Hi, we keep being asked by music schools and amateur mandolin orchestras for a round-backed (bowlback) mandolin in the Neapolitan style. I'd like to build about 300 a year. It's a mid-priced instrument, so cost matters, but not at the expense of playing in tune. Keep it plain, with one ornament on the front, and protect the top where the pick lands.

It has to take the light loop-end sets we already sell: four pairs of 0.81, 0.53, 0.33 and 0.23 mm, tuned to 196, 294, 440 and 659 Hz. Keep the open strings between 300 and 365 mm long so that players can switch instruments, and let them reach at least the high G on the top pair. Teachers ask for 2 to 3 mm under the strings at the 12th fret, with the octave there true within 10 cents. Tuning should need no more than 0.1 N m from finger and thumb, and it must stay where it's set. The whole thing goes into our stock case, 700 x 240 x 160 mm inside, and should weigh under 0.8 kg. It will stay strung for years in homes that are dry in winter and damp in summer, and a hand leaning on the top with 50 N mustn't hurt it.

We're a small instrument workshop with the usual saws, routers, bending gear, presses and finishing room. Around us are firms for turning, casting, sheet metal, plating, plastics and printing, and the trade suppliers for timber, hardware and fittings.

---

**What the strings demand**

The string set fixes the load once I choose a length. I take a 330 mm scale, the middle of the range, and set the bridge 2.6 mm further back. Pull is mass per metre times (2 × length × pitch)². The 0.23 mm string gives 0.000326 × (2 × 0.3326 × 659)² = 63 N, and the 0.33 mm string 58 N. I count on about 60 N each, 480 N in all. A 360 mm scale would raise that by 19% and load every joint for nothing the brief asks.

The pull never stops, so the body must carry 480 N from tail to head for years. The bridge must also be pressed down hard enough to drive the top.

**Getting the strings to press on a low bridge**

On a flat top, the strings would run from a 9 mm bridge to a tail edge about 4 mm high and break by under 4 degrees. That is 480 × sin 3.4° = 28 N, too little to hold a loose bridge under a hard pick. A much taller bridge would cure it, but the neck would then have to tilt.

So I fold the top down by 7 degrees just behind the bridge. The strings now break by about 10 degrees and press with 480 × sin 9.9° = 83 N. I design for 90 N. The fold also acts as a shallow arch: compression along the top pushes it up against the bridge, by 480 × sin 7° = 58 N if the top took the whole pull.

A glued bridge that anchors the strings is the other option. It would put 480 N × 9 mm = 4.3 N m of peel into a thin top, and nobody could shift it to correct the octave. The bridge therefore stands loose and the strings anchor at the tail.

**A bowl from flat strips**

Carving a bowl about 210 mm wide and 130 mm deep from solid wood wastes nearly all of it and leaves short grain at the ends. I build it from 13 equal walnut staves and two rim staves, 1.6 mm thick. Each is bent hot in one direction only. The tightest radius, 85 mm, strains the wood by 0.8/84 = 1%.

Thirteen staves leave ridges 0.65 mm high at the seams. Nine would leave 1.3 mm, and scraping those fair would nearly go through the wall. Cloth pasted inside bridges the seams if a dry winter opens one.

Spruce blocks at both ends collect the staves. A thin walnut cap hides the blunt tips at the tail, and spruce linings widen the rim for gluing the top.

**The top and its braces**

The top is 2.8 mm spruce, two matched boards jointed flat and then creased hot as one. The crease has an inner radius of 90 mm, which strains the faces by 1.4/91.4 = 1.5%. Our shop can't score a board before bending, so the fold is a curve and the bridge's foot stands just clear of it.

Three spruce braces cross underneath, one on each side of the soundhole and one right in front of the bridge. That last one is 4.5 x 17 mm, thinned to 4 mm at its ends. If it carried 90 N alone at mid-length, the worst stress would be about 34 MPa, in the thinned part some 14 mm from the end. Spruce breaks at roughly twice that in a short test. The top and the fold share the load, but creep needs watching.

**Playing in tune at the octave**

Pressing a string stretches it and raises the note. At fret 12 every pair goes down 2.03 mm. That adds about 15 MPa to the A pair's 670 MPa, or 19.3 cents, and raises the E pair by 8.6. The bridge's 2.6 mm set-back takes 13.5 off both, so A ends about 6 cents sharp and E 5 flat.

At 2.5 mm, the middle of what teachers ask for, A would rise by 29 cents and E by 13. A straight bridge, set square, can only split that difference, which leaves each about 8 cents out and almost nothing for other errors. I therefore keep every pair at the low end of the request. The bridge's notches lie 4 mm above the level of the frets and the nut's 0.1 mm, which leaves 0.1 + 3.9 × 165 / 332.6 = 2.03 mm over fret 12. At 1.3 to 1.7 mm the octave would come closer, but hard picking may buzz and the request would be missed.

The strings press the top down, so the bridge's notches are filed to depth last, with the strings at pitch. Its crest stands 1.4 mm above their floors, which leaves room for the top to sink 1 mm. The foot reaches only 1.7 mm behind the crest, to stay clear of the fold, and the strings press on it about 2 mm from its back edge. G ends 3 to 12 cents sharp until the bridge's bass end is moved back.

The rosewood fingerboard carries 17 frets, up to high A. An error of 0.1 mm at the last fret is 1.4 cents, so all slots are routed in one setting. The frets are 1.2 mm nickel silver bar, glued into 1.191 mm slots.

**Neck, head and tuners**

Neck and head are one piece of maple, with no joint at the nut. The neck drops into its block from above on a glued dovetail, 10 mm wide at the root and flaring 10 degrees a side.

Tuners are bought: two greased strips, each with four worm drives at the standard 23 mm pitch. Making 2,400 small gear sets a year would be a business of its own. At 14:1 the button needs 60 N × 3.2 mm / 14 = 14 N mm before friction, and I estimate 60 N mm with it. A worm lead angle of 5 degrees lies just under the 6 degree friction angle of greased metal, so the setting should hold.

**Anchoring 480 N at a thin edge**

The tailpiece is 1.52 mm brass with four riveted pins for the loops. The strings pull up on the pins and press down on the lip, and these forces balance within the brass. What remains pushes forward against the body's edge, so the three wood screws mainly stop the plate from tipping.

**One ornament that takes the pick**

A dark acetate butterfly, 0.8 mm thick, lies flush in the top where the pick strikes. Its pale inlays are acetate too, and its veins are nickel silver wire. A plain ring frames the soundhole. All the sheet pieces are cut flat, with a 0.1 mm glue gap.

**Making 300 a year**

No piece justifies a mould. Staves, cap, linings and bindings are cut flat and bent hot. Blocks, neck, top and fingerboard are routed, so inside corners suit a cutter. The bridge and the phenolic laminate nut start as ripped strips. The tailpiece is laser-cut, pressed and pierced, and its pins are turned.

**Order of assembly**

1. Hold both blocks on a form. Glue on the middle stave, then outward to the rim staves, then the cap.
2. Paste in the cloth, glue in the linings and drop in the neck.
3. Brace and inlay the top, glue it on and bind its edge.
4. Varnish, keeping the glue faces bare, then glue on fingerboard, frets and nut. Level the frets.
5. Screw on tuners and tailpiece, stand the bridge and string up. File the bridge's notches until every pair clears fret 12 by just over 2 mm, and set the octave.

**Check against the brief**

- Strings and open length: met, with the stock set at 332.6 mm, inside 300 to 365.
- Range: met, two frets beyond high G.
- Clearance at fret 12: met when new, at 2.03 mm with the notches filed at pitch. If the top sinks further in later years, half of that comes off the clearance. Less than 0.1 mm of sinking takes it under 2 mm, and it takes a taller bridge to restore it. So this stays open: a taller spare, not in the model yet, must go with each instrument.
- Octave within 10 cents: to be tested. A and E work out within 6. D still needs its core's size to work out. I expect G to be 3 to 12 cents sharp, and moving the bridge's bass end back 1 mm takes off about 3.5, which leaves E about 7 flat.
- Tuning torque and holding: to be tested, estimated at 0.06 N m.
- Case: met, at about 607 x 210 x 143 mm with strings and pins, in 700 x 240 x 160.
- Mass: about 0.6 kg estimated, to be weighed.
- Years at pitch, and the seasons: to be tested. The top has no cross arch, so sag is the risk. If it passes the 1 mm allowed, the brace by the bridge must be deeper.
- 50 N hand: not shown. On the bridge it takes the brace from 34 to 34 × 140 / 90 = 53 MPa. To be tested there, between the braces and on the 108 mm unbraced behind them; if it fails, add a brace and thicken the ends.
- Protected top and one ornament: met, if the plain soundhole ring counts as a border, which the buyer has yet to say.
- 300 a year: not shown. The processes suit it, but the shop's hours for each have to be worked out.
- Cost: not costed. Parts and hours must be priced before release.

Small faults still open: the inner G string brushes the first post's windings, so the posts must move outward, on a wider head. They turn in waxed wood without bushes, which must be added if the bores wear. The binding stands 1.2 mm proud of the rim beyond the end cap and must be scraped flush, and the cap's lower edge lies up to 0.4 mm off the staves and must be bent to them.

design.py (build123d, millimetres) builds the pieces and their assembly, and ends with product, the parts list, where each made piece names the folder of its shop programs. Its other words: bodies: what moves as one, the first standing still; joins: how the copies of a body hold; joints: a tree, each at 0 in the pose drawn; couples: gears, screws, belts and cables; cables: drawn only; order: each copy with the way it comes from, and how far; show: about six seconds of the product at work; set: formed after fitting; carries: the load of its use; yearly: how many are made in a year; spec: the ratings, loads, sizes and flows of such a product.

FILE: design.py
"""Bowlback mandolin, Neapolitan type: staved bowl, canted top, butterfly guard, eight worm tuners."""
from functools import cache
from math import acos, atan2, cos, degrees, pi, radians, sin, tan

from build123d import *


# Top: y runs from the cant toward the head, and z = 0 is the face in front of the cant
CANT, TOP_T = 7, 2.8  # the crease's angle and the top's thickness; it is flat across
CREASE_R = 90  # 32 thicknesses, which hot spruce bears; the shop cannot score a board before it bends it
HEEL_Y = 192  # where the neck meets the body
HOLE_Y, HOLE_L, HOLE_W, HOLE_END_R = 92, 70, 40, 15.5
RING_IN, RING_OUT = 4, 6  # from the soundhole's edge
INLAY_T, GLUE = 0.8, 0.1  # depth of the inlays and the gap round them
BRACES = [(124, 15), (62, 17), (16, 17)]  # place and height
BRACE_T, BRACE_END, BRACE_GAP, SCALLOP = 4.5, 4, 0.5, 28  # the ends stop short of the staves by the gap
STRIP_W, STRIP_T, STRIP_X = 12, 1.5, 46

# Bowl: y is its axis, which lies parallel to the top behind the cant
TAIL, TAIL_FLAT, LAND = 110, 7, 4  # cant to tail, and the straights before and between the bends
BENDS = [(110, 14), (85, 68), (195, 24), (280, 19)]  # radius and angle, from tail to neck
RISE = 29  # from the axis up to the cant
STAVES, WALL, STAVE_TIP = 13, 1.6, 5
CAP_T, CAP_DROP, CAP_REACH, CAP_SCROLL = 1.2, 10, 150, 16
LINING_T, LINING_H = 3.5, 8
CLOTH_T, CLOTH_DROP = 0.3, 3
NECK_BLOCK_L, BLOCK_SKIRT = 40, 5
TAIL_BLOCK_T, TAIL_BLOCK_R = 14, 36
TENON_W, TENON_L, TENON_DROP, TENON_R, TENON_FLARE = 10, 27, 12, 3.5, 10  # the neck's dovetail

# Butterfly guard: the treble half, as corners with their radii
GUARD_TIP = (0, 18.5, 1.5)
WING = [(4.5, 21.5, 6), (7, 26.5, 0.5), (10.5, 20, 8), (39, 20, 6), (42.5, 35, 9), (54, 39, 9),
        (57.5, 48.5, 15), (61, 55, 15), (61, 75.5, 5.5), (48, 75.5, 16), (34, 68.5, 0.5), (28, 77, 0)]
EYE_AT, EYE_DS = (48.5, 62.5), (12, 8.5, 4)
THORAX = [(53.5, 2, 2.5), (50, 3, 2.5), (44.5, 3.5, 6)]  # place and half axes of each oval
ABDOMEN_Y, ABDOMEN_W = (22, 41), 9.5
WIRE_W, WIRE_LEG = 0.5, 1
WIRES = {"Long vein": [(25, -80)], "Short vein": [(16, 70)], "Feeler": [(5.5, -8), (6, 6)]}  # length and radius of each arc
WIRE_AT = [("Long vein", 5, 49, 42), ("Long vein", 5, 46.5, 29), ("Long vein", 5, 44, 13), ("Long vein", 5, 41.5, -3),
           ("Short vein", 5, 39, -42), ("Feeler", 2.5, 56, 38)]  # root and heading

# Neck
SCALE, NUT_Y, FRETS = 330, 340, 17
NUT_W, NUT_T, NUT_H = 29, 4, 5.7
NUT_FALL = 10  # its top slopes toward the head
BOARD_TAPER, BOARD_T = 0.06, 4
FRET_T, FRET_H, FRET_BEVEL = 1.2, 3, 10
FRET_LEAD_IN = 0.2
SLOT_W, SLOT_DEEP = 1.191, 2  # a 3/64 inch cutter: the bar is a snug fit and is glued
NECK_DROP = 5.5  # from the neck's face to the axis of its round back
SHOULDER_R, SHOULDER_ANGLE = 30, 30
HEAD_ANGLE, HEAD_T = 12, 13
HEAD_L, HEAD_W, HEAD_TAPER = 151, 55.5, 2.7
HEAD_CORNER, CORNER_R, CROWN_W = 141, 2, 22

# Tuners: a bought pair of strips, four on a plate at the standard 23 mm
POST_X, POST_Y, POST_PITCH, POST_SPLAY = 16, 86, 23, 2
POST_D, POST_OUT, POST_DOME = 5.5, 9, 2.2
STRING_HOLE_D, STRING_HOLE_H, WRAP_H = 1.5, 5, 2
POST_BORE, POST_SEAT, SQUARE_HOLE = 5.8, 4.5, 3.25  # in the head (waxed), in plate and wheel
PLAY, END_PLAY = 0.05, 0.1
MODULE, TEETH, SHIFT, PRESSURE, BACKLASH = 0.6, 14, 0.3, 20, 0.08
LEAD_ANGLE = 5  # locks against the string's pull
WHEEL_T, HUB_D, WORM_L, WORM_H = 4, 6.8, 12, 5.6
PLATE_T, PLATE_END, PLATE_CORNER = 1.2, 4.5, 3
LUG_W, LUG_T = 6.5, 1.8
WHEEL_SCREW, WHEEL_SCREW_HEAD = (2, 5), (6.5, 1.4)
PLATE_SCREW, PLATE_HOLE, PLATE_PILOT = (2, 10), 2.4, (1.4, 9.5)
SHAFT_D, SHAFT_TIP, SHAFT_CHAMFER = 3.5, 2.2, 0.3
BUTTON_X, BUTTON_D, BUTTON_T, BUTTON_R = 21.5, 12.5, 4.6, 0.6
STEM_D, STEM_OUT = 2.6, 0.8  # the stem's round end stands out of the button's rim
STEM_FLAT = 2
BUTTON_TURNS = {-1: (-30, 5, 10, 65), 1: (0, 25, 45, -10)}

# Bridge, tailpiece and strings
BRIDGE_L, BRIDGE_W, BRIDGE_H, BRIDGE_END_H = 103, 6, 10.4, 2
CREST_L, CREST_W, BRIDGE_SCOOP = 62, 1.4, 15
CREST_FACE = 2  # the crest's front is upright this far down, so that the strings leave notches of any depth at one place
BRIDGE_TOE = 4.3  # the front face leans back, and the strings' thrust meets the foot 2 mm from its back edge
SET_BACK = 2.6  # of the crest, against the stretch of a stopped string; the foot stands clear of the crease
TAILPIECE_W, TAILPIECE_T, LIP_R, LIP_W = 48, 1.52, 2, 4.4
TAILPIECE_H, TAIL_SCREWS = 31, [(-13, 17), (13, 17), (0, 25)]  # across and down
TAIL_SCREW, TAIL_HOLE, TAIL_PILOT = (2.5, 16), 2.7, 1.5
PIN_DROP, PIN_D, PIN_HEAD, PIN_OUT, PIN_COLLAR, PIN_CHAMFER = 8, 3, 4.4, 4.5, 1, 0.4
PIN_HOLE, RIVET_H, RIVET_ROOM = 3.1, 0.9, 5.4  # the upset heads lie in holes of the end cap
GAUGES = (0.81, 0.53, 0.33, 0.23)  # G, D, A and E of a light loop-end set
COURSE_NUT, COURSE_BRIDGE, PAIR, PAIR_TAIL = 7.4, 11.6, 2.6, 1.5
TWIST_L, TWIST_TURNS = 14, 6  # where each loop is twisted shut
ACTIONS, ACTION_NUT = (2.05, 2.05, 2.05, 2.05), 0.1  # each pair at half its length (2.03 over fret 12), and the nut's notches, over the frets' level
NOTCH_W, NOTCH_PLAY, NOTCH_FALL, NOTCH_RAMP = 0.8, 0.1, 5, 24  # least width, play, and the floor's first slope and radius
PULL, BRIDGE_LOAD, PUSH = 60, 90, 50  # newtons in each string, of all on the bridge, and of a thumb on a button

# Worked out
STAVE_ANGLE = 180 / (STAVES + 1)
HEEL = HEEL_Y * cos(radians(CANT))  # along the bowl's axis
TAIL_INSIDE, NECK_INSIDE = -TAIL + WALL + TAIL_BLOCK_T, HEEL - NECK_BLOCK_L
FRET_Y = [NUT_Y - SCALE * (1 - 2 ** (-n / 12)) for n in range(1, FRETS + 1)]
BRIDGE_Y = NUT_Y - SCALE - SET_BACK
NECK_FLAT = NECK_DROP + (NUT_W - BOARD_TAPER * NUT_T) / 2  # depth at which the back runs out into the head
LEAD = pi * MODULE / cos(radians(LEAD_ANGLE))
WORM_R, WHEEL_R = MODULE / sin(radians(LEAD_ANGLE)) / 2, LEAD * TEETH / (2 * pi)  # pitch radii
WORM_ROOT, WHEEL_ROOT, WHEEL_TIP = WORM_R - 1.25 * MODULE, WHEEL_R - MODULE * (1.25 - SHIFT), WHEEL_R + MODULE * (1 + SHIFT)
CENTRES = WORM_R + WHEEL_R + SHIFT * MODULE
WHEEL_Z = (PLATE_T + END_PLAY, WORM_H - WHEEL_T / 2, WORM_H + WHEEL_T / 2)  # hub, teeth, outer face
POSTS = [(k - 1.5) * POST_PITCH for k in range(4)]
PLATE_HOLES = [(k - 2.5) * POST_PITCH + (CENTRES + WORM_R + POST_PITCH - WHEEL_R) / 2 for k in range(5)]
LUG_X = (WORM_L + END_PLAY) / 2
COURSES = [k - 1.5 for k in range(4)]
FRET_LEVEL = BOARD_T - SLOT_DEEP + FRET_H
NUT_NOTCHES = [(d, c * COURSE_NUT + s * PAIR / 2, FRET_LEVEL + ACTION_NUT) for d, c in zip(GAUGES, COURSES) for s in (-1, 1)]  # string, place, height
BRIDGE_NOTCHES = [(d, c * COURSE_BRIDGE + s * PAIR / 2, FRET_LEVEL + 2 * action - ACTION_NUT) for d, c, action in zip(GAUGES, COURSES, ACTIONS) for s in (-1, 1)]
PIN_SPOTS = [(c * COURSE_BRIDGE, PIN_DROP) for c in COURSES]
EYES = [Pos(side * EYE_AT[0], EYE_AT[1]) for side in (-1, 1)]
BOWL = Rot(CANT, 0, 0) * Pos(0, 0, -RISE)
HEAD = Pos(0, NUT_Y + NUT_T, 0) * Rot(-HEAD_ANGLE, 0, 0)
PLATES = {s: HEAD * Pos(s * POST_X, POST_Y, -HEAD_T) * Rot(0, 0, -s * POST_SPLAY) * Rot(0, 180, 0) for s in (-1, 1)}
BASE, HANGING = (Align.CENTER, Align.CENTER, Align.MIN), (Align.CENTER, Align.CENTER, Align.MAX)
FAR = 400  # reach of the trimming solids, past every piece


def board_width(y):
    return NUT_W + BOARD_TAPER * (NUT_Y - y)


@cache
def rim(out=0):
    """The bowl's profile from the middle of the tail to the heel, so far outside the staves."""
    with BuildLine() as line:
        last = Line((0, -TAIL - out), (TAIL_FLAT, -TAIL - out))
        for bend in BENDS:
            arc = JernArc(last @ 1, last % 1, bend[0] + out, bend[1])
            run = (HEEL - (arc @ 1).Y) / (arc % 1).Y if bend is BENDS[-1] else LAND
            last = Line(arc @ 1, arc @ 1 + arc % 1 * run)
    return line.wire()


def along(out, y):
    """How far along the profile it reaches y."""
    line = rim(out)
    return line.param_at_point(line.distance_to_with_closest_points(Edge.make_line((0, y), (FAR, y)))[1]) * line.length


def on_rim(out, length, z=0):
    """A place on the profile: x along it, z outward. A negative length lies on the bass side."""
    u, side = abs(length) / rim(out).length, -1 if length < 0 else 1
    p, t = rim(out) @ u, rim(out) % u
    return Plane((side * p.X, p.Y, z), x_dir=(t.X, side * t.Y, 0), z_dir=(side * t.Y, -t.X, 0)).location


def band(out, thickness, start=0, end=None):
    """A tall strip bent to the profile, with square ends."""
    length = rim(out).length
    with BuildPart() as strip:
        with BuildSketch(on_rim(out, start) * Rot(0, 90, 0)):
            Rectangle(thickness, 4 * RISE, align=(Align.MIN, Align.CENTER))
        sweep(path=rim(out).trim(start / length, (end or length) / length))
    return strip.part


@cache
def plan(out):
    with BuildSketch() as half:
        with BuildLine():
            add(rim(out))
            Polyline(rim(out) @ 1, (0, HEEL), rim(out) @ 0)
        make_face()
    return half.sketch


@cache
def crease(depth):
    """The top seen from the side, so deep under its face."""
    corner = Vector(depth * tan(radians(CANT / 2)), -depth)
    with BuildLine() as line:
        FilletPolyline(corner + Vector(-FAR, 0).rotate(Axis.Z, CANT), corner, corner + Vector(FAR, 0), radius=CREASE_R + TOP_T - depth)
    return line.wire()


@cache
def under(depth):
    """All that lies deeper than this under the top's face."""
    with BuildPart() as below:
        with BuildSketch(Plane.YZ):
            with BuildLine():
                add(crease(depth))
                Polyline(crease(depth) @ 1, (FAR, -FAR), (-FAR, -FAR), crease(depth) @ 0)
            make_face()
        extrude(amount=FAR, both=True)
    return below.part


@cache
def sector():
    """One stave's share of the turn about the bowl's axis."""
    with BuildPart() as wedge:
        with BuildSketch(Plane.XZ):
            Polygon((0, 0), *[Vector(FAR, 0).rotate(Axis.Z, s * STAVE_ANGLE / 2) for s in (-1, 1)], align=None)
        extrude(amount=FAR, both=True)
    return wedge.part


def hull(half):
    """A half outline turned through the lower half circle, with upright sides above the axis."""
    with BuildPart() as body:
        revolve(half, Axis.Y, 180)
        extrude(half + half.mirror(Plane.YZ), amount=RISE, dir=(0, 0, 1))
    return body.part


def slice_y(y0, y1):
    return Solid.make_box(2 * FAR, y1 - y0, 2 * FAR, Plane((-FAR, y0, -FAR)))


def handed(part, side):
    return part if side > 0 else part.mirror(Plane.YZ)


def tail_places(spots):
    """Places on the end cap, from sizes across and down from the top's face."""
    return [on_rim(CAP_T, across, RISE - down) for across, down in spots]


# Bowl
def make_stave():
    with BuildPart() as stave:
        add(band(0, WALL, STAVE_TIP))
        add(sector(), mode=Mode.INTERSECT)
    return stave.part


def make_rim_stave(side, stock=0):  # its upper edge is planed after bending
    with BuildPart() as stave:
        add(band(0, WALL))
        add(BOWL.inverse() * under(TOP_T - stock), mode=Mode.INTERSECT)
        split(bisect_by=Plane.XY.rotated((0, STAVE_ANGLE / 2, 0)))
        with Locations(tail_places(TAIL_SCREWS)):
            Hole(TAIL_HOLE / 2, 2 * WALL)
    return handed(stave.part, side)


def make_end_cap():
    with BuildPart() as cap:
        add(band(CAP_T, CAP_T, 0, CAP_REACH))
        split(bisect_by=Plane.XY.offset(-CAP_DROP))
        split(bisect_by=Plane.XY.offset(RISE - TOP_T), keep=Keep.BOTTOM)
        with Locations(on_rim(CAP_T, CAP_REACH, -CAP_DROP)):
            Hole(CAP_SCROLL, CAP_SCROLL)
        mirror(about=Plane.YZ)
        with Locations(tail_places(TAIL_SCREWS)):
            Hole(TAIL_HOLE / 2, 2 * CAP_T)
        with Locations(tail_places(PIN_SPOTS)):
            Hole(RIVET_ROOM / 2, 2 * CAP_T)
    return cap.part


@cache
def room(out, top=-CLOTH_DROP):
    """The faceted hollow of the bowl, up to this height."""
    with BuildPart() as facet:
        extrude(plan(out), amount=RISE, both=True)
        add(sector(), mode=Mode.INTERSECT)
    with BuildPart() as hollow:
        add([Rot(0, k * STAVE_ANGLE, 0) * facet.part for k in range(STAVES + 2)])
        split(bisect_by=Plane.XY.offset(top), keep=Keep.BOTTOM)
    return hollow.part


def make_bowl_cloth():  # pasted across the seams
    with BuildPart() as cloth:
        add(room(-WALL))
        add(room(-WALL - CLOTH_T), mode=Mode.SUBTRACT)
        add(slice_y(TAIL_INSIDE + 1, NECK_INSIDE - 1), mode=Mode.INTERSECT)
    return cloth.part


def make_neck_block():
    skirt = on_rim(-WALL, along(-WALL, NECK_INSIDE + BLOCK_SKIRT)).position.X
    with BuildSketch() as half:
        add(plan(-WALL))
        with Locations((0, HEEL)):
            Rectangle(skirt, NECK_BLOCK_L, align=(Align.MIN, Align.MAX), mode=Mode.INTERSECT)
    with BuildPart() as block:
        add(hull(half.sketch))
        add(BOWL.inverse() * under(TOP_T), mode=Mode.INTERSECT)
        add(tenon(GLUE / 2), mode=Mode.SUBTRACT)
    return block.part


def make_tail_block():
    with BuildSketch() as half:
        add(plan(-WALL))
        with Locations((0, TAIL_INSIDE)):
            Rectangle(TAIL_BLOCK_R, FAR, align=(Align.MIN, Align.MAX), mode=Mode.INTERSECT)
    with BuildPart() as block:
        add(hull(half.sketch))
        split(bisect_by=Plane.XY.offset(RISE - TOP_T), keep=Keep.BOTTOM)
        with Locations(tail_places(TAIL_SCREWS)):
            Hole(TAIL_PILOT / 2, 2 * TAIL_BLOCK_T)
    return block.part


def brace_seat(y, out):
    """Where the brace at y crosses a line of the rim, and the angle at which it does."""
    seat = on_rim(out, along(out, (BOWL.inverse() * Pos(0, y, -TOP_T)).position.Y))
    return seat, Plane(seat).z_dir.get_angle(Vector(1, 0, 0))


def make_lining(side, stock=0):  # notched for the braces' ends, and planed after bending
    with BuildPart() as notches:
        for seat, angle in (brace_seat(y, -WALL - LINING_T / 2) for y, _ in BRACES):
            with Locations(seat):
                Box((BRACE_T + 1.4 + LINING_T * sin(radians(angle))) / cos(radians(angle)), 4 * RISE, 2 * LINING_T)
        add(BOWL.inverse() * under(TOP_T + BRACE_END), mode=Mode.SUBTRACT)
    with BuildPart() as lining:
        add(band(-WALL, LINING_T, TAIL_BLOCK_R + 2, along(-WALL, NECK_INSIDE - 0.5)))
        add(BOWL.inverse() * under(TOP_T - stock), mode=Mode.INTERSECT)
        add([BOWL.inverse() * under(TOP_T + LINING_H), notches.part], mode=Mode.SUBTRACT)
    return handed(lining.part, side)


def make_binding(side, stock=0):
    with BuildPart() as binding:
        add(band(CAP_T, CAP_T + WALL))
        add(BOWL.inverse() * under(0), mode=Mode.INTERSECT)
        add(BOWL.inverse() * under(TOP_T + stock), mode=Mode.SUBTRACT)
    return handed(binding.part, side)


# Top
def oval(grow=0):
    """The soundhole's four arcs, grown by this much."""
    x, sag = HOLE_L / 2 - HOLE_END_R, HOLE_W / 2 - HOLE_END_R
    meet = Vector(x, 0) + Vector(2 * x * sag, x * x - sag * sag).normalized() * (HOLE_END_R + grow)
    with BuildSketch(Pos(0, HOLE_Y)) as shape:
        with BuildLine():
            for s in (-1, 1):
                ThreePointArc((s * meet.X, meet.Y), (s * (HOLE_L / 2 + grow), 0), (s * meet.X, -meet.Y))
                ThreePointArc((meet.X, s * meet.Y), (0, s * (HOLE_W / 2 + grow)), (-meet.X, s * meet.Y))
        make_face()
    return shape.sketch


@cache
def butterfly():
    corners = [GUARD_TIP, *WING, *[(-x, y, r) for x, y, r in reversed(WING)]]
    with BuildSketch() as shape:
        Polygon([c[:2] for c in corners], align=None)
        for x, y, radius in corners:
            if radius:
                fillet(shape.vertices().sort_by_distance((x, y, 0))[0], radius)
    return shape.sketch


@cache
def pocket():
    """The recess for guard and ring."""
    with BuildSketch() as shape:
        offset(butterfly(), GLUE, kind=Kind.INTERSECTION)
        add(oval(RING_OUT + GLUE))
        add(oval(RING_IN - GLUE), mode=Mode.SUBTRACT)
    return shape.sketch


@cache
def make_soundboard():  # the centre joint is not drawn
    """Two matched boards, jointed and glued flat, then creased at the cant as one."""
    with BuildPart() as board:
        extrude(BOWL * (plan(-WALL) + plan(-WALL).mirror(Plane.YZ)), amount=2 * RISE, dir=Plane(BOWL).z_dir)
        add(under(0), mode=Mode.INTERSECT)
        add([under(TOP_T), BOWL * tenon(3 * GLUE)], mode=Mode.SUBTRACT)
        split(bisect_by=Plane.XZ.offset(-HEEL_Y))
        extrude(oval(), amount=TOP_T, both=True, mode=Mode.SUBTRACT)
        extrude(pocket(), amount=INLAY_T, both=True, mode=Mode.SUBTRACT)
    return board.part


def brace_end(y):
    """Half the brace's length, and its mitre."""
    seat, angle = brace_seat(y, -WALL - BRACE_GAP)
    return seat.position.X, angle


def brace_scallop(y, height):
    half = brace_end(y)[0]
    with BuildLine() as line:
        end = Line((half + BRACE_T, -BRACE_END), (half - 2 * LINING_T, -BRACE_END))
        TangentArc(end @ 1, (half - 2 * LINING_T - SCALLOP, -height), tangent=(-1, 0))
    return line.wire()


def make_brace(y, height):
    (half, angle), scallop = brace_end(y), brace_scallop(y, height)
    with BuildPart() as brace:
        with BuildSketch(Plane.XZ):
            with BuildLine():
                add(scallop)
                Polyline(scallop @ 1, (0, -height), (0, 0), (half + BRACE_T, 0), scallop @ 0)
            make_face()
        extrude(amount=BRACE_T / 2, both=True)
        split(bisect_by=Plane((half, 0, 0), z_dir=Vector(-1, 0).rotate(Axis.Z, angle)))
        mirror(about=Plane.YZ)
    return brace.part


def make_hole_strip():
    with BuildPart() as strip:
        Box(STRIP_W, BRACES[0][0] - BRACES[1][0] - BRACE_T - 1, STRIP_T, align=HANGING)
    return strip.part


def make_seam_strip():
    with BuildPart() as strip:
        Box(STRIP_W, FAR, FAR)
        add(under(TOP_T), mode=Mode.INTERSECT)
        add(under(TOP_T + STRIP_T), mode=Mode.SUBTRACT)
        split(bisect_by=Plane.XZ.offset(BRACE_T / 2 + 0.5 - BRACES[2][0]))
        split(bisect_by=Plane(BOWL * Plane.XZ.offset(-TAIL_INSIDE - 1).location), keep=Keep.BOTTOM)
    return strip.part


def inlay(shape, window=None):
    with BuildPart() as piece:
        with BuildSketch():
            add(shape)
            if window:
                add(window, mode=Mode.SUBTRACT)
        extrude(amount=INLAY_T / 2, both=True)
    return piece.part


def thorax(grow=0):
    with BuildSketch() as shape:
        for y, a, b in THORAX:
            with Locations((0, y)):
                Ellipse(a + grow, b + grow)
    return shape.sketch


def abdomen(grow=0):
    ends = (0, ABDOMEN_Y[0] - 2 * grow), (0, ABDOMEN_Y[1] + 2 * grow)
    with BuildSketch() as shape:
        with BuildLine():
            for side in (-1, 1):
                SagittaArc(*ends, side * (ABDOMEN_W / 2 + grow))
        make_face()
    return shape.sketch


def wire(name, grow=0):
    with BuildSketch() as shape:
        with BuildLine():
            last = Line((-grow, 0), (WIRE_LEG, 0))
            for k, (length, radius) in enumerate(WIRES[name], 1):
                arc = JernArc(last @ 1, last % 1, abs(radius), degrees(length / radius))
                last = Line(arc @ 1, arc @ 1 + arc % 1 * (WIRE_LEG + grow * (k == len(WIRES[name]))))
        trace(line_width=WIRE_W + 2 * grow)
    return shape.sketch


def wire_places(name):
    """Those on the bass side are turned over."""
    return [Rot(0, flip, 0) * Pos(x, y) * Rot(0, 0, way) for kind, x, y, way in WIRE_AT if kind == name for flip in (0, 180)]


def make_guard():
    """With windows for the pieces that are inlaid in it."""
    with BuildSketch() as windows:
        add([oval(RING_OUT + GLUE), thorax(GLUE), abdomen(GLUE)])
        for name in WIRES:
            slot = wire(name, GLUE)
            add([place * slot for place in wire_places(name)])
        with Locations(EYES):
            Circle(EYE_DS[0] / 2 + GLUE)
    return inlay(butterfly(), windows.sketch)


def make_soundhole_ring():
    return inlay(oval(RING_OUT), oval(RING_IN))


def make_thorax():
    return inlay(thorax())


def make_abdomen():
    return inlay(abdomen(), thorax(GLUE))


def make_eye(n):
    """The eyespot's nested inlays, from the outer ring (0) to the dot (2)."""
    with BuildSketch() as shape:
        Circle(EYE_DS[n] / 2)
        if n < 2:
            Circle(EYE_DS[n + 1] / 2 + GLUE, mode=Mode.SUBTRACT)
    return inlay(shape.sketch)


def make_wire(name):  # the eight long veins are alike
    return inlay(wire(name))

# Neck
def tenon_outline(grow=0):  # a dovetail, which drops into the neck block from above
    root = TENON_W / 2 + grow
    half = [(root + TENON_L * tan(radians(TENON_FLARE)), -TENON_L - grow), (root, 0), (root + 2 * TENON_R, 0), (root + 2 * TENON_R, TENON_L / 2)]
    with BuildSketch(Pos(0, HEEL)) as shape:
        Polygon(*half, *[(-x, y) for x, y in reversed(half)], align=None)
        fillet(shape.vertices().group_by(Axis.Y)[0] + shape.vertices().sort_by_distance((0, 0, 0))[:2], TENON_R)
    return shape.sketch


def tenon(grow=0):
    with BuildPart() as tongue:
        extrude(Pos(0, 0, -TENON_DROP) * tenon_outline(grow), amount=2 * RISE, dir=(0, 0, 1))
    return tongue.part

@cache
def neck_edge():
    """The neck's treble edge, and the shoulder that sweeps out into the head."""
    with BuildLine() as line:
        shaft = Line(*[(board_width(y) / 2, y) for y in (HEEL_Y - NUT_T, NUT_Y + NUT_T)])
        sweep_out = JernArc(shaft @ 1, shaft % 1, SHOULDER_R, -SHOULDER_ANGLE)
        Line(sweep_out @ 1, sweep_out @ 1 + sweep_out % 1 * FAR / 2)
    return line.wire()


@cache
def head_outline():
    root = HEAD_W / 2 - HEAD_CORNER * tan(radians(HEAD_TAPER))
    half = [(root, 0), (HEAD_W / 2, HEAD_CORNER), (CROWN_W / 2, HEAD_L)]
    with BuildSketch() as shape:
        Polygon((root, -FAR), *half, *[(-x, y) for x, y in reversed(half)], (-root, -FAR), align=None)
        fillet(shape.vertices().group_by(Axis.Y)[-1], CROWN_W)
        fillet(shape.vertices().group_by(Axis.X)[0] + shape.vertices().group_by(Axis.X)[-1], CORNER_R)
    return shape.sketch


@cache
def make_neck():
    """Shaft, head and dovetail in one piece."""
    start, end = neck_edge() @ 0, neck_edge() @ 1
    with BuildSketch() as half:
        with BuildLine():
            add(neck_edge())
            Polyline(end, (0, end.Y), (0, start.Y), start)
        make_face()
    with BuildPart() as waste:  # the back of the head
        add(slice_y(NUT_Y + NUT_T, 2 * FAR))
        split(bisect_by=Plane.XY.offset(-NECK_FLAT), keep=Keep.BOTTOM)
        split(bisect_by=Plane(HEAD).offset(-HEAD_T), keep=Keep.BOTTOM)
    with BuildPart() as neck:
        add(Pos(0, 0, -NECK_DROP) * hull(half.sketch))
        extrude(HEAD * head_outline(), amount=FAR / 4, both=True, mode=Mode.INTERSECT)
        split(bisect_by=Plane(BOWL * Plane.XZ.offset(-HEEL).location), keep=Keep.BOTTOM)
        add(BOWL * tenon())
        split(bisect_by=Plane.XY, keep=Keep.BOTTOM)
        split(bisect_by=Plane(HEAD), keep=Keep.BOTTOM)
        add(waste.part, mode=Mode.SUBTRACT)
        for plate in PLATES.values():
            with Locations([plate * Pos(0, y) for y in POSTS]):
                Hole(POST_BORE / 2, 2 * HEAD_T)
            with Locations([plate * Pos(0, y) for y in PLATE_HOLES]):
                Hole(PLATE_PILOT[0] / 2, PLATE_PILOT[1])
    return neck.part


def make_fingerboard():
    with BuildPart() as board:
        with BuildSketch():
            Polygon([(s * board_width(y) / 2, y) for s, y in ((1, HOLE_Y), (1, NUT_Y), (-1, NUT_Y), (-1, HOLE_Y))], align=None)
            add(oval(RING_OUT + 0.5), mode=Mode.SUBTRACT)
        extrude(amount=BOARD_T)
        with Locations([(0, y, BOARD_T) for y in FRET_Y]):
            Box(2 * NUT_W, SLOT_W, SLOT_DEEP, align=HANGING, mode=Mode.SUBTRACT)
    return board.part


def fret_section():
    with BuildSketch() as section:
        Rectangle(FRET_T, FRET_H - FRET_T / 2, align=(Align.CENTER, Align.MIN))
        chamfer(section.vertices().group_by(Axis.Y)[0], FRET_LEAD_IN)
        with Locations((0, FRET_H - FRET_T / 2)):
            Circle(FRET_T / 2)
    return section.sketch


def make_fret(y):
    """A bar fret, with both ends bevelled."""
    with BuildPart() as fret:
        extrude(Plane.YZ * fret_section(), amount=NUT_W, both=True)
        for side in (-1, 1):
            split(bisect_by=Plane((side * board_width(y) / 2, 0, 0), z_dir=(-side, 0, -tan(radians(FRET_BEVEL)))))
    return fret.part


def notch_width(d):
    return max(NOTCH_W, d + NOTCH_PLAY)


def ramp(way):
    """The centre of a notch's floor, from the place where the sounding string leaves it. The floor curves down toward this way of y."""
    return Vector(0, 0, -NOTCH_RAMP).rotate(Axis.X, -way * NOTCH_FALL)


def on_ramp(way, y):
    """The place on that floor, so far along it."""
    return ramp(way) + (-ramp(way)).rotate(Axis.X, -way * degrees(y / NOTCH_RAMP))


def notches(places, way):
    """Round-bottomed, so that the strings slide, and curved, so that they lie along the floor."""
    with BuildPart() as cuts:
        for d, x, height in places:
            with BuildSketch(Plane.XZ * Pos(x, height)):
                SlotOverall(3 * NOTCH_W, notch_width(d), rotation=90, align=(Align.MIN, Align.CENTER))
            revolve(axis=Axis(ramp(way) + Vector(x, 0, height), (1, 0, 0)))
    return cuts.part


def nut_section():
    return [(0, 0), (NUT_T, 0), (NUT_T, NUT_H - NUT_T * tan(radians(NUT_FALL))), (0, NUT_H)]


def make_nut():
    with BuildPart() as nut:
        with BuildSketch(Plane.YZ):
            Polygon(nut_section(), align=None)
        extrude(amount=NUT_W / 2, both=True)
        add(notches(NUT_NOTCHES, 1), mode=Mode.SUBTRACT)
    return nut.part


@cache
def bridge_scoop():
    with BuildLine() as line:
        wing = Line((BRIDGE_L / 2, BRIDGE_END_H), (CREST_L / 2 + BRIDGE_SCOOP, BRIDGE_END_H))
        TangentArc(wing @ 1, (CREST_L / 2, BRIDGE_H), tangent=(-1, 0))
    return line.wire()


def bridge_section():
    heel = BRIDGE_TOE - BRIDGE_W
    return [(heel, 0), (BRIDGE_TOE, 0), (BRIDGE_TOE, BRIDGE_END_H), (0, BRIDGE_H - CREST_FACE), (0, BRIDGE_H), (-CREST_W, BRIDGE_H), (heel, BRIDGE_END_H)]


def make_bridge():
    """It stands loose under the strings, and is slid until the octave is true. Its crest begins at y = 0.
    The notches are drawn for a top that has not sunk; they are filed to depth at pitch, and stay shallower if it has."""
    with BuildPart() as bridge:
        with BuildSketch(Plane.XZ):
            with BuildLine():
                add(bridge_scoop())
                Polyline((0, 0), (BRIDGE_L / 2, 0), bridge_scoop() @ 0)
                Line(bridge_scoop() @ 1, (0, BRIDGE_H))
                mirror(about=Plane.YZ)
            make_face()
        extrude(amount=BRIDGE_W, both=True)
        with BuildSketch(Plane.YZ):
            Polygon(bridge_section(), align=None)
        extrude(amount=BRIDGE_L, both=True, mode=Mode.INTERSECT)
        add(notches(BRIDGE_NOTCHES, -1), mode=Mode.SUBTRACT)
    return bridge.part


# Tailpiece
def tail_sweep(section):
    """A section (outward from the cap, up from the top's face) carried along the tail's curve."""
    with BuildPart() as body:
        with BuildSketch(Plane((0, -TAIL - CAP_T, RISE), x_dir=(0, -1, 0), z_dir=(-1, 0, 0))):
            add(section)
        sweep(path=rim(CAP_T).trim(0, 0.7 * TAILPIECE_W / rim(CAP_T).length))
        mirror(about=Plane.YZ)
    return body.part


def lip(grow, lip_w=LIP_W, height=TAILPIECE_H):
    """What the tailpiece's section wraps, grown by this much."""
    with BuildSketch() as shape:
        with Locations((grow, LIP_R + grow)):
            Rectangle(lip_w - TAILPIECE_T + grow, height + LIP_R + grow, align=Align.MAX)
        fillet(shape.vertices().group_by(Axis.Y)[-1].sort_by(Axis.X)[-1], LIP_R + grow)
    return shape.sketch


def tailpiece_outline():  # a shield under the lip
    half = TAILPIECE_W / 2
    with BuildSketch() as shape:
        with BuildLine():
            side = Polyline((0, PIN_DROP), (half, PIN_DROP), (half, -PIN_DROP))
            TangentArc((0, -TAILPIECE_H), side @ 1, tangent=(1, 0))
            mirror(about=Plane.YZ)
        make_face()
    return shape.sketch


def make_tailpiece():
    with BuildPart() as plate:
        add(tail_sweep(lip(TAILPIECE_T) - lip(0)))
        extrude(Plane.XZ * Pos(0, RISE) * tailpiece_outline(), amount=FAR, both=True, mode=Mode.INTERSECT)
        with Locations(tail_places(TAIL_SCREWS)):
            Cylinder(TAIL_HOLE / 2, 4 * TAILPIECE_T, mode=Mode.SUBTRACT)
        with Locations(tail_places(PIN_SPOTS)):
            Cylinder(PIN_HOLE / 2, 4 * TAILPIECE_T, mode=Mode.SUBTRACT)
    return plate.part


def make_hitch_pin(tail_d=PIN_HEAD):
    """Takes the loops of one pair of standard loop-end strings. Its tail is upset to this diameter behind the tailpiece."""
    with BuildPart() as pin:
        with Locations((0, 0, -TAILPIECE_T)):
            Cylinder(PIN_D / 2, PIN_OUT + TAILPIECE_T, align=BASE)
            Cylinder(tail_d / 2, RIVET_H * (PIN_HEAD / tail_d) ** 2, align=HANGING)
        with Locations((0, 0, 0), (0, 0, PIN_OUT - PIN_COLLAR)):
            Cylinder(PIN_HEAD / 2, PIN_COLLAR, align=BASE)
        chamfer(pin.edges().sort_by(Axis.Z)[-1], PIN_CHAMFER)
    return pin.part


# Bought tuners: z = 0 is the back of the head, and +z points away from it
def make_tuner_plate():  # each worm runs in the closed bores of two riveted lugs
    with BuildPart() as plate:
        with BuildSketch():
            with Locations((0, PLATE_HOLES[2])):
                RectangleRounded(2 * (LUG_X + LUG_T), 4 * POST_PITCH + 2 * PLATE_END, PLATE_CORNER)
        extrude(amount=PLATE_T)
        with BuildSketch(Plane.YZ.offset(LUG_X), Plane.YZ.offset(-LUG_X - LUG_T)):
            with Locations([(y + CENTRES, WORM_H) for y in POSTS]):
                Rectangle(LUG_W, WORM_H, align=(Align.CENTER, Align.MAX))
                Circle(LUG_W / 2)
                Circle((SHAFT_D + PLAY) / 2, mode=Mode.SUBTRACT)
        extrude(amount=LUG_T)
        with Locations([(0, y, PLATE_T) for y in POSTS]):
            Hole(POST_SEAT / 2, PLATE_T)
        with Locations([(0, y, PLATE_T) for y in PLATE_HOLES]):
            Hole(PLATE_HOLE / 2, PLATE_T)
    return plate.part


def make_post():
    with BuildPart() as post:
        Cylinder(POST_D / 2, HEAD_T + POST_OUT, align=HANGING)
        fillet(post.edges().sort_by(Axis.Z)[0], POST_DOME)
        with BuildSketch():
            Circle((POST_SEAT - PLAY) / 2)
        extrude(amount=WHEEL_Z[2] - 2 * END_PLAY)
        with BuildSketch(Plane.XY.offset(WHEEL_Z[0])):  # the wheel's square
            Circle(POST_D)
            Rectangle(SQUARE_HOLE - PLAY, SQUARE_HOLE - PLAY, mode=Mode.SUBTRACT)
        extrude(amount=WHEEL_Z[2], mode=Mode.SUBTRACT)
        with Locations((0, 0, WHEEL_Z[2])):  # M2
            Hole(WHEEL_SCREW[0] / 2, WHEEL_SCREW[1] + 1)
        with Locations(Pos(0, 0, -HEAD_T - STRING_HOLE_H) * Rot(0, 90, 0)):
            Cylinder(STRING_HOLE_D / 2, 2 * POST_D, mode=Mode.SUBTRACT)
    return post.part


def make_wheel():
    angle = radians(PRESSURE)
    base = WHEEL_R * cos(angle)

    def flank(r, side):
        roll = acos(min(base / r, 1))
        half = (MODULE * (pi / 2 + 2 * SHIFT * tan(angle)) - BACKLASH) / (2 * WHEEL_R) + tan(angle) - angle - tan(roll) + roll
        return Vector(r, 0).rotate(Axis.Z, side * degrees(half))

    with BuildSketch() as tooth:
        with BuildLine():
            for side in (-1, 1):
                curve = ThreePointArc([flank(r, side) for r in (base, (base + WHEEL_TIP) / 2, WHEEL_TIP)])
                Line(curve @ 0, (0, 0))
            RadiusArc(flank(WHEEL_TIP, 1), flank(WHEEL_TIP, -1), WHEEL_TIP)
        make_face()
    twist = -degrees(WHEEL_T * tan(radians(LEAD_ANGLE)) / WHEEL_R)
    with BuildSketch(Plane.XY.offset(WHEEL_Z[1])) as section:
        Circle(WHEEL_ROOT)
        with PolarLocations(0, TEETH, 90 - twist / 2):
            add(tooth.sketch)
    with BuildPart() as wheel:
        add(Solid.extrude_linear_with_rotation(section.sketch.face(), (0, 0, WHEEL_Z[1]), (0, 0, WHEEL_T), twist))
        with Locations((0, 0, WHEEL_Z[0])):
            Cylinder(HUB_D / 2, WHEEL_Z[1] - WHEEL_Z[0], align=BASE)
        Box(SQUARE_HOLE, SQUARE_HOLE, 3 * WHEEL_Z[2], mode=Mode.SUBTRACT)
    return wheel.part


def groove_width(r):
    return LEAD / 2 + 2 * (r - WORM_R) * tan(radians(PRESSURE))


def stem_section():  # its flats turn the shaft
    with BuildSketch() as shape:
        Circle(STEM_D / 2)
        Rectangle(STEM_FLAT, STEM_D, mode=Mode.INTERSECT)
    return shape.sketch


def make_worm_shaft():  # one left-hand start, so that a key turned anticlockwise raises the pitch
    corners = [(r, s * groove_width(r) / 2) for r, s in ((WORM_ROOT, -1), (WORM_R + 1.2 * MODULE, -1), (WORM_R + 1.2 * MODULE, 1), (WORM_ROOT, 1))]
    with BuildPart() as groove:
        with BuildSketch(Plane.XZ):
            Polygon(corners, align=None)
        sweep(path=Edge.make_helix(LEAD, LEAD, WORM_R, lefthand=True), is_frenet=True)
    with BuildPart() as shaft:
        Cylinder(WORM_R + MODULE, WORM_L, rotation=(0, 0, 45))
        chamfer(shaft.edges().filter_by(GeomType.CIRCLE), 2 * MODULE)
        for k in range(-4, 4):
            add(Pos(0, 0, k * LEAD) * Rot(0, 0, -90) * groove.part, mode=Mode.SUBTRACT)
        with Locations((0, 0, -WORM_L / 2 - SHAFT_TIP)):
            Cylinder(SHAFT_D / 2, BUTTON_X - BUTTON_D / 2 + WORM_L / 2 + SHAFT_TIP, align=BASE)
        chamfer(shaft.edges().filter_by(GeomType.CIRCLE).sort_by(Axis.Z)[0], SHAFT_CHAMFER)
        extrude(Pos(0, 0, BUTTON_X) * stem_section(), amount=BUTTON_D / 2, both=True)
        with Locations((0, 0, BUTTON_X + BUTTON_D / 2)):
            Cylinder(SHAFT_D / 2 - SHAFT_CHAMFER, STEM_OUT, align=BASE)
        fillet(shaft.edges().sort_by(Axis.Z)[-1], 0.9 * STEM_OUT)
    return shaft.part


def make_button():
    with BuildPart() as button:
        Cylinder(BUTTON_D / 2, BUTTON_T)
        fillet(button.edges().filter_by(GeomType.CIRCLE), BUTTON_R)
        extrude(Rot(0, 90, 0) * stem_section(), amount=BUTTON_D, both=True, mode=Mode.SUBTRACT)
    return button.part


def make_wheel_screw():  # its wide slotted head covers the wheel's square
    (d, length), (head, high) = WHEEL_SCREW, WHEEL_SCREW_HEAD
    with BuildPart() as screw:
        Cylinder(head / 2, high, align=BASE)
        fillet(screw.edges().sort_by(Axis.Z)[-1], 0.7 * high)
        Cylinder(d / 2, length, align=HANGING)
        with Locations((0, 0, high)):
            Box(head, d / 4, high / 2, align=HANGING, mode=Mode.SUBTRACT)
    return screw.part


# Bought screws
def make_wood_screw(d, length):
    """DIN 96, slotted round head."""
    with BuildPart() as screw:
        Cylinder(d, 0.7 * d, align=BASE)
        fillet(screw.edges().sort_by(Axis.Z)[-1], 0.65 * d)
        Cylinder(d / 2, length - d, align=HANGING)
        with Locations((0, 0, d - length)):
            Cone(0.1, d / 2, d, align=HANGING)
        with Locations((0, 0, 0.7 * d)):
            Box(2 * d, d / 4, 0.4 * d, align=HANGING, mode=Mode.SUBTRACT)
    return screw.part


def pose():
    tip = (PLATES[1] * Pos(-BUTTON_X, POSTS[-1] + CENTRES, WORM_H + BUTTON_D / 2 + 0.6)).position
    keel = [(BOWL * Pos(0, p.Y, -p.X)).position for p in rim().positions([k / 500 for k in range(500)])]
    lean = max(degrees(atan2(tip.Z - p.Z, tip.Y - p.Y)) for p in keel)
    return Pos(0, 0, -tip.rotate(Axis.X, -lean).Z) * Rot(-lean, 0, 0)


FACE = pose()
BODY = FACE * BOWL
INLAID = FACE * Pos(0, 0, -INLAY_T / 2)
TUNERS = [(side, FACE * PLATES[side] * Pos(0, y), turn) for side in (-1, 1) for y, turn in zip(POSTS, BUTTON_TURNS[side])]
POST_AT = [place * Rot(0, 0, side * turn / TEETH) for side, place, turn in TUNERS]
WORM_AT = [place * Pos(0, CENTRES, WORM_H) * Rot(0, -90 * side, 0) * Rot(0, 0, turn) for side, place, turn in TUNERS]
STAVE_AT = [BODY * Rot(0, k * STAVE_ANGLE, 0) for k in range(1, STAVES + 1)]
PIN_AT, TAIL_SCREW_AT = ([BODY * p * Pos(0, 0, TAILPIECE_T) for p in tail_places(spots)] for spots in (PIN_SPOTS, TAIL_SCREWS))


def string(n):
    """From its twist round the hitch pin and back, over lip, bridge and nut, twice round its post and through the eye."""
    d = GAUGES[n // 2]
    (side, k), hand = (-1, n) if n < 4 else (1, 7 - n), n % 2 - 0.5
    tuner, tail = k + 4 * (side > 0), BODY * on_rim(CAP_T, PIN_SPOTS[n // 2][0] + hand * PAIR_TAIL, RISE)
    clear, wrap = TAILPIECE_T + d / 2, (POST_D + d) / 2
    loop = [PIN_AT[n // 2] * Rot(0, 0, hand * 90 * q) * Pos(0, -(PIN_D + d) / 2, PIN_OUT / 2 + hand * d) for q in range(-2, 3)]
    over = [tail * Pos(0, (LIP_R + clear) * sin(a), (LIP_R + clear) * cos(a) - LIP_R) for a in (0, pi / 4, pi / 2)]
    span = [FACE * Pos(x, start, height + d / 2) * Pos(on_ramp(way, y)) for (_, x, height), start, way, ys in
            ((BRIDGE_NOTCHES[n], BRIDGE_Y, -1, (CREST_W, 0)), (NUT_NOTCHES[n], NUT_Y, 1, (0, NUT_T / 2, NUT_T))) for y in ys]
    run = Plane(over[-1].position, z_dir=span[0].position - over[-1].position).location
    twist = [run * Rot(0, 0, 90 * q) * Pos(min(d, GAUGES[2]), 0, TWIST_L * q / (4 * TWIST_TURNS)) for q in range(4 * TWIST_TURNS, 0, -1)]
    coil = [POST_AT[tuner] * Rot(0, 0, side * 45 * q) * Pos(side * wrap, 0, -HEAD_T - WRAP_H - q * (STRING_HOLE_H - WRAP_H) / 15) for q in range(16)]
    points = [place.position for place in twist + over[::-1] + loop + over + span + coil]
    through = []
    for before, here, after in zip([points[0], *points], points, [*points[1:], points[-1]]):
        back, ahead = here - before, after - here
        way = back + ahead if max(back.length, ahead.length) < 20 else max(back, ahead, key=lambda v: v.length)
        through.append(["frame", here, way.normalized()])
    eye = Plane(POST_AT[tuner] * Pos(0, 0, -HEAD_T - STRING_HOLE_H))
    through += [[f"post {tuner + 1}", eye.origin + eye.x_dir * side * x, -eye.x_dir * side] for x in (wrap, -wrap - WRAP_H)]
    return {"d": d, "finish": "bronze" if n < 4 else "steel", "through": through}


if __name__ == "__main__":
    stave, hole_strip, hitch_pin, tuner_plate = make_stave(), make_hole_strip(), make_hitch_pin(), make_tuner_plate()
    post, wheel, worm_shaft, button = make_post(), make_wheel(), make_worm_shaft(), make_button()
    plate_screw, tail_screw, wheel_screw = make_wood_screw(*PLATE_SCREW), make_wood_screw(*TAIL_SCREW), make_wheel_screw()
    eyes, wires = [make_eye(n) for n in range(3)], {name: make_wire(name) for name in WIRES}
    braces = [FACE * Pos(0, y, -TOP_T) * make_brace(y, height) for y, height in BRACES]
    frets = [FACE * Pos(0, y, BOARD_T - SLOT_DEEP) * make_fret(y) for y in FRET_Y]
    assembly = Compound(children=[
        BODY * make_neck_block(),  # Neck block-1
        BODY * make_tail_block(),  # Tail block-1
        *[place * stave for place in STAVE_AT],  # Stave
        BODY * make_rim_stave(-1),  # Bass rim stave-1
        BODY * make_rim_stave(1),  # Treble rim stave-1
        BODY * make_end_cap(),  # End cap-1
        BODY * make_bowl_cloth(),  # Bowl cloth-1
        BODY * make_lining(-1),  # Bass lining-1
        BODY * make_lining(1),  # Treble lining-1
        BODY * make_binding(-1),  # Bass binding-1
        BODY * make_binding(1),  # Treble binding-1
        FACE * make_soundboard(),  # Soundboard-1
        braces[0],  # Upper brace-1
        braces[1],  # Middle brace-1
        braces[2],  # Cant brace-1

        *[FACE * Pos(side * STRIP_X, (BRACES[0][0] + BRACES[1][0]) / 2, -TOP_T) * hole_strip for side in (-1, 1)],  # Hole strip
        FACE * make_seam_strip(),  # Seam strip-1
        INLAID * make_soundhole_ring(),  # Soundhole ring-1
        INLAID * make_guard(),  # Pickguard-1
        INLAID * make_thorax(),  # Thorax inlay-1
        INLAID * make_abdomen(),  # Abdomen inlay-1
        *[INLAID * place * eyes[0] for place in EYES],  # Outer eye inlay
        *[INLAID * place * eyes[1] for place in EYES],  # Inner eye inlay
        *[INLAID * place * eyes[2] for place in EYES],  # Eye dot
        *[INLAID * place * wires["Long vein"] for place in wire_places("Long vein")],  # Long vein
        *[INLAID * place * wires["Short vein"] for place in wire_places("Short vein")],  # Short vein

        *[INLAID * place * wires["Feeler"] for place in wire_places("Feeler")],  # Feeler
        FACE * make_neck(),  # Neck-1
        FACE * make_fingerboard(),  # Fingerboard-1
        frets[0],  # Fret 1-1
        frets[1],  # Fret 2-1
        frets[2],  # Fret 3-1
        frets[3],  # Fret 4-1
        frets[4],  # Fret 5-1
        frets[5],  # Fret 6-1
        frets[6],  # Fret 7-1
        frets[7],  # Fret 8-1
        frets[8],  # Fret 9-1
        frets[9],  # Fret 10-1
        frets[10],  # Fret 11-1
        frets[11],  # Fret 12-1
        frets[12],  # Fret 13-1
        frets[13],  # Fret 14-1
        frets[14],  # Fret 15-1
        frets[15],  # Fret 16-1
        frets[16],  # Fret 17-1
        FACE * Pos(0, NUT_Y) * make_nut(),  # Nut-1
        FACE * Pos(0, BRIDGE_Y) * make_bridge(),  # Bridge-1
        BODY * make_tailpiece(),  # Tailpiece-1
        *[place * hitch_pin for place in PIN_AT],  # Hitch pin
        *[place * tail_screw for place in TAIL_SCREW_AT],  # Tailpiece screw
        *[FACE * place * tuner_plate for place in PLATES.values()],  # Tuner plate
        *[FACE * place * Pos(0, y, PLATE_T) * plate_screw for place in PLATES.values() for y in PLATE_HOLES],  # Plate screw
        *[place * post for place in POST_AT],  # Post
        *[place * wheel for place in POST_AT],  # Worm wheel
        *[place * Pos(0, 0, WHEEL_Z[2]) * wheel_screw for place in POST_AT],  # Wheel screw, thread lock
        *[place * worm_shaft for place in WORM_AT],  # Worm shaft
        *[place * Pos(0, 0, BUTTON_X) * Rot(0, 90, 0) * button for place in WORM_AT],  # Button
    ])


def copies(name, count):
    return [f"{name}-{n}" for n in range(1, count + 1)]


def made(names, material, finish):
    return {name: {"folder": name.lower().replace(" ", "_"), "material": material, "finish": finish} for name in names}


def wood_screw(d, length):
    return {"bought": f"round head wood screw DIN 96 {d:g}x{length}", "material": "brass", "finish": "brass", "grams": round(d * d * length / 120, 1),
            "threads": [{"male": True, "d": d, "pitch": -0.45 * d, "from": [0, 0, -1], "to": [0, 0, -length]}]}


def tuner_part(material, grams, **more):
    return {"bought": "mandolin tuning machines, open, four on a plate, 14:1, 23 mm pitch, worm over, greased", "material": material,
            "finish": "#8a8350 brass" if material == "brass" else "blackened steel", "grams": grams, **more}


def wheel_thread(male, top):
    return [{"male": male, "d": WHEEL_SCREW[0], "pitch": 0.4, "from": [0, 0, top], "to": [0, 0, top - WHEEL_SCREW[1]]}]


def glued(first, others):
    return [[first, other, "glue"] for other in others]


def put(names, place, way, travel):
    """A step of assembly; the way is given in the axes of that place."""
    return {"put": names, "from": (place * Pos(way)).position - place.position, "travel": travel}


SIDES, UP, DOWN = {"Bass": -1, "Treble": 1}, (0, 0, 1), (0, 0, -1)
RIBS = ["Treble rim stave-1", *copies("Stave", STAVES), "Bass rim stave-1"]
BLOCKS, BRACE_NAMES = ["Neck block-1", "Tail block-1"], ["Upper brace-1", "Middle brace-1", "Cant brace-1"]
UNDER_TOP = [*BRACE_NAMES, *copies("Hole strip", 2), "Seam strip-1"]
FRET_NAMES = [f"Fret {n}" for n in range(1, FRETS + 1)]
FLUSH = ["Soundhole ring-1", "Pickguard-1", "Thorax inlay-1", "Abdomen inlay-1"]
VEINS = [*copies("Long vein", 8), *copies("Short vein", 2), *copies("Feeler", 2)]
EYE_NAMES = [copies(name, 2) for name in ("Outer eye inlay", "Inner eye inlay", "Eye dot")]
EIGHT = range(1, 9)


def tuner_strip(plate):
    """All the copies of one strip, which comes assembled."""
    names = ("Post", "Worm wheel", "Wheel screw, thread lock", "Worm shaft", "Button")
    return [f"Tuner plate-{plate}", *[copy for name in names for copy in copies(name, 4 * plate)[-4:]]]


product = {
    "name": "Bowlback mandolin",
    "yearly": 300,
    "pieces": {
        **made(["Stave", "Bass rim stave", "Treble rim stave", "End cap"], "walnut", "walnut"),
        **made(["Neck block", "Tail block", "Bass lining", "Treble lining", "Upper brace", "Middle brace", "Cant brace", "Hole strip", "Seam strip"], "spruce", "spruce"),
        **made(["Bowl cloth"], "fabric", "black fabric"),
        **made(["Soundboard"], "spruce", "#c07a2c varnish"),
        **made(["Bass binding", "Treble binding", "Fingerboard", "Bridge"], "rosewood", "rosewood"),
        **made(["Neck"], "maple", "#96694a varnish"),
        **made(["Soundhole ring"], "acetate", "#5a4030 plastic"),
        **made(["Pickguard"], "acetate", "#2c3134 plastic"),
        **made(["Thorax inlay", "Abdomen inlay", "Eye dot"], "acetate", "#eef0f2 plastic"),
        **made(["Outer eye inlay"], "acetate", "#f2e8b8 plastic"),
        **made(["Inner eye inlay"], "acetate", "#7a2630 plastic"),
        **made([*WIRES, *FRET_NAMES], "nickel silver", "nickel silver"),
        **made(["Nut"], "phenolic laminate", "#f6f3ea plastic"),
        **made(["Tailpiece"], "brass C260", "#6c6e5e brass"),
        "Hitch pin": {"folder": "hitch_pin", "material": "brass C260", "finish": "#8a8350 brass", "set": True},
        "Tuner plate": tuner_part("brass", 19.5),
        "Post": tuner_part("brass", 4.8, threads=wheel_thread(False, WHEEL_Z[2])),
        "Worm wheel": tuner_part("brass", 2.1),
        "Wheel screw, thread lock": tuner_part("steel", 0.4, threads=wheel_thread(True, 0)),
        "Worm shaft": tuner_part("steel", 4.8),
        "Button": tuner_part("brass", 4.3),
        "Tailpiece screw": wood_screw(*TAIL_SCREW),
        "Plate screw": wood_screw(*PLATE_SCREW),
    },
    "bodies": {"frame": [], **{f"post {n}": [f"Post-{n}", f"Worm wheel-{n}", f"Wheel screw, thread lock-{n}"] for n in EIGHT},
               **{f"key {n}": [f"Worm shaft-{n}", f"Button-{n}"] for n in EIGHT}},
    "joins": [
        *[[a, b, "glue"] for a, b in zip(RIBS, RIBS[1:])],
        *[join for piece in (*BLOCKS, "Bowl cloth-1") for join in glued(piece, RIBS)],
        *[join for s in SIDES for join in glued(f"{s} rim stave-1", ["End cap-1", f"{s} lining-1", f"{s} binding-1"])],
        *glued("Soundboard-1", [*BLOCKS, *UNDER_TOP, *FLUSH, *VEINS, *sum(EYE_NAMES, []), "Fingerboard-1"]),
        *[join for s in SIDES for join in glued("Soundboard-1", [f"{s} lining-1", f"{s} binding-1"])],
        *[join for s in SIDES for join in glued(f"{s} lining-1", BRACE_NAMES)],
        *glued("Neck-1", ["Neck block-1", "Fingerboard-1", "Nut-1"]),
        *glued("Fingerboard-1", [f"{fret}-1" for fret in FRET_NAMES]),
        # the strings press the bridge down, not its weight, and a hand can slide it to set the octave
        ["Bridge-1", "Soundboard-1", "rests"],
        *[[pin, "Tailpiece-1", "stake"] for pin in copies("Hitch pin", 4)],
    ],
    # the worms lock themselves and have no stops; only the strings limit their turns
    "joints": [{"name": f"{body} {n}", "type": "hinge", "on": "frame", "moves": f"{body} {n}", "at": place.position, "axis": Plane(place).z_dir}
               for body, places in (("key", WORM_AT), ("post", POST_AT)) for n, place in zip(EIGHT, places)],
    "couples": [{"follows": f"post {n}", "drive": f"key {n}", "ratio": side / TEETH, "between": [f"Worm wheel-{n}", f"Worm shaft-{n}"]}
                for n, (side, _, _) in zip(EIGHT, TUNERS)],
    "cables": [string(n) for n in range(8)],  # a bought loop-end set, drawn at pitch and put on last
    "order": [
        {"put": BLOCKS},  # on a form that holds them apart until the cap is on
        *[put([f"Stave-{k + 1}"], STAVE_AT[k], (1, 0, 0), 60) for k in sorted(range(STAVES), key=lambda k: abs(k - STAVES // 2))],
        *[put([f"{s} rim stave-1"], BODY, (side, 0, 0), 110) for s, side in SIDES.items()],
        put(["End cap-1"], BODY, (0, -1, 0), 90),
        put(["Bowl cloth-1"], BODY, UP, 140),  # pasted in strip by strip
        put(["Bass lining-1", "Treble lining-1"], BODY, UP, 40),
        put(["Neck-1"], BODY, UP, 40),
        {"group": "top", "steps": [
            {"put": ["Soundboard-1"]}, put(UNDER_TOP, FACE, DOWN, 20),
            *[put(names, FACE, UP, 5) for names in (*[[name] for name in FLUSH], *EYE_NAMES, VEINS)]]},
        put(["@top"], BODY, UP, 50),
        *[put([f"{s} binding-1"], BODY, UP, 40) for s in SIDES],
        put(["Fingerboard-1"], FACE, UP, 10),
        put([f"{fret}-1" for fret in FRET_NAMES], FACE, UP, 10),  # tapped into the glued-down board, then levelled and crowned by hand
        put(["Nut-1"], FACE, UP, 10),
        *[step for plate, side in ((1, -1), (2, 1)) for step in (
            put(tuner_strip(plate), FACE * PLATES[side], UP, 30),
            put(copies("Plate screw", 5 * plate)[-5:], FACE * PLATES[side], UP, 20))],
        {"group": "tail", "steps": [{"put": ["Tailpiece-1"]}, *[put([pin], place, UP, 8) for pin, place in zip(copies("Hitch pin", 4), PIN_AT)]]},
        put(["@tail"], BODY, (0, -1, 0), 15),
        *[put([screw], place, UP, 20) for screw, place in zip(copies("Tailpiece screw", 3), TAIL_SCREW_AT)],
        put(["Bridge-1"], FACE, UP, 15),
    ],
    "show": [{"move": {f"key {n}": -720 for n in (1, 3, 6, 8)}, "seconds": 2}, {"move": {f"key {n}": -720 for n in (2, 4, 5, 7)}, "seconds": 2},
             {"move": {f"key {n}": 0 for n in EIGHT}, "seconds": 2}],
    "carries": [{"on": ["Bridge-1"], "newtons": BRIDGE_LOAD, "way": -Plane(FACE).z_dir}],
    "spec": {"size": [600, 210, None], "grams": 600,
             "work": [{"drive": f"key {n}", "by": "finger", "out": f"post {n}", "travel": 360 / TEETH, "newtons": PULL * (POST_D + GAUGES[0]) / 2} for n in (1, 8)],
             "loads": [*[{"on": f"Post-{n}", "newtons": PULL, "way": -Plane(place).y_dir, "at": (place * Pos(0, 0, -HEAD_T - WRAP_H)).position} for n, (_, place, _) in zip(EIGHT, TUNERS)],
                       *[{"on": pin, "newtons": 2 * PULL, "way": Plane(BODY).z_dir} for pin in copies("Hitch pin", 4)],
                       {"on": "Tailpiece-1", "newtons": 8 * PULL, "way": Plane(BODY).y_dir, "at": (BODY * Pos(0, LIP_R - TAIL - CAP_T, RISE + LIP_R + TAILPIECE_T)).position},
                       {"on": "Button-8", "newtons": PUSH, "way": Plane(TUNERS[7][1]).z_dir},
                       {"on": "Button-4", "newtons": PUSH, "way": -Plane(TUNERS[3][1]).y_dir}]},
}
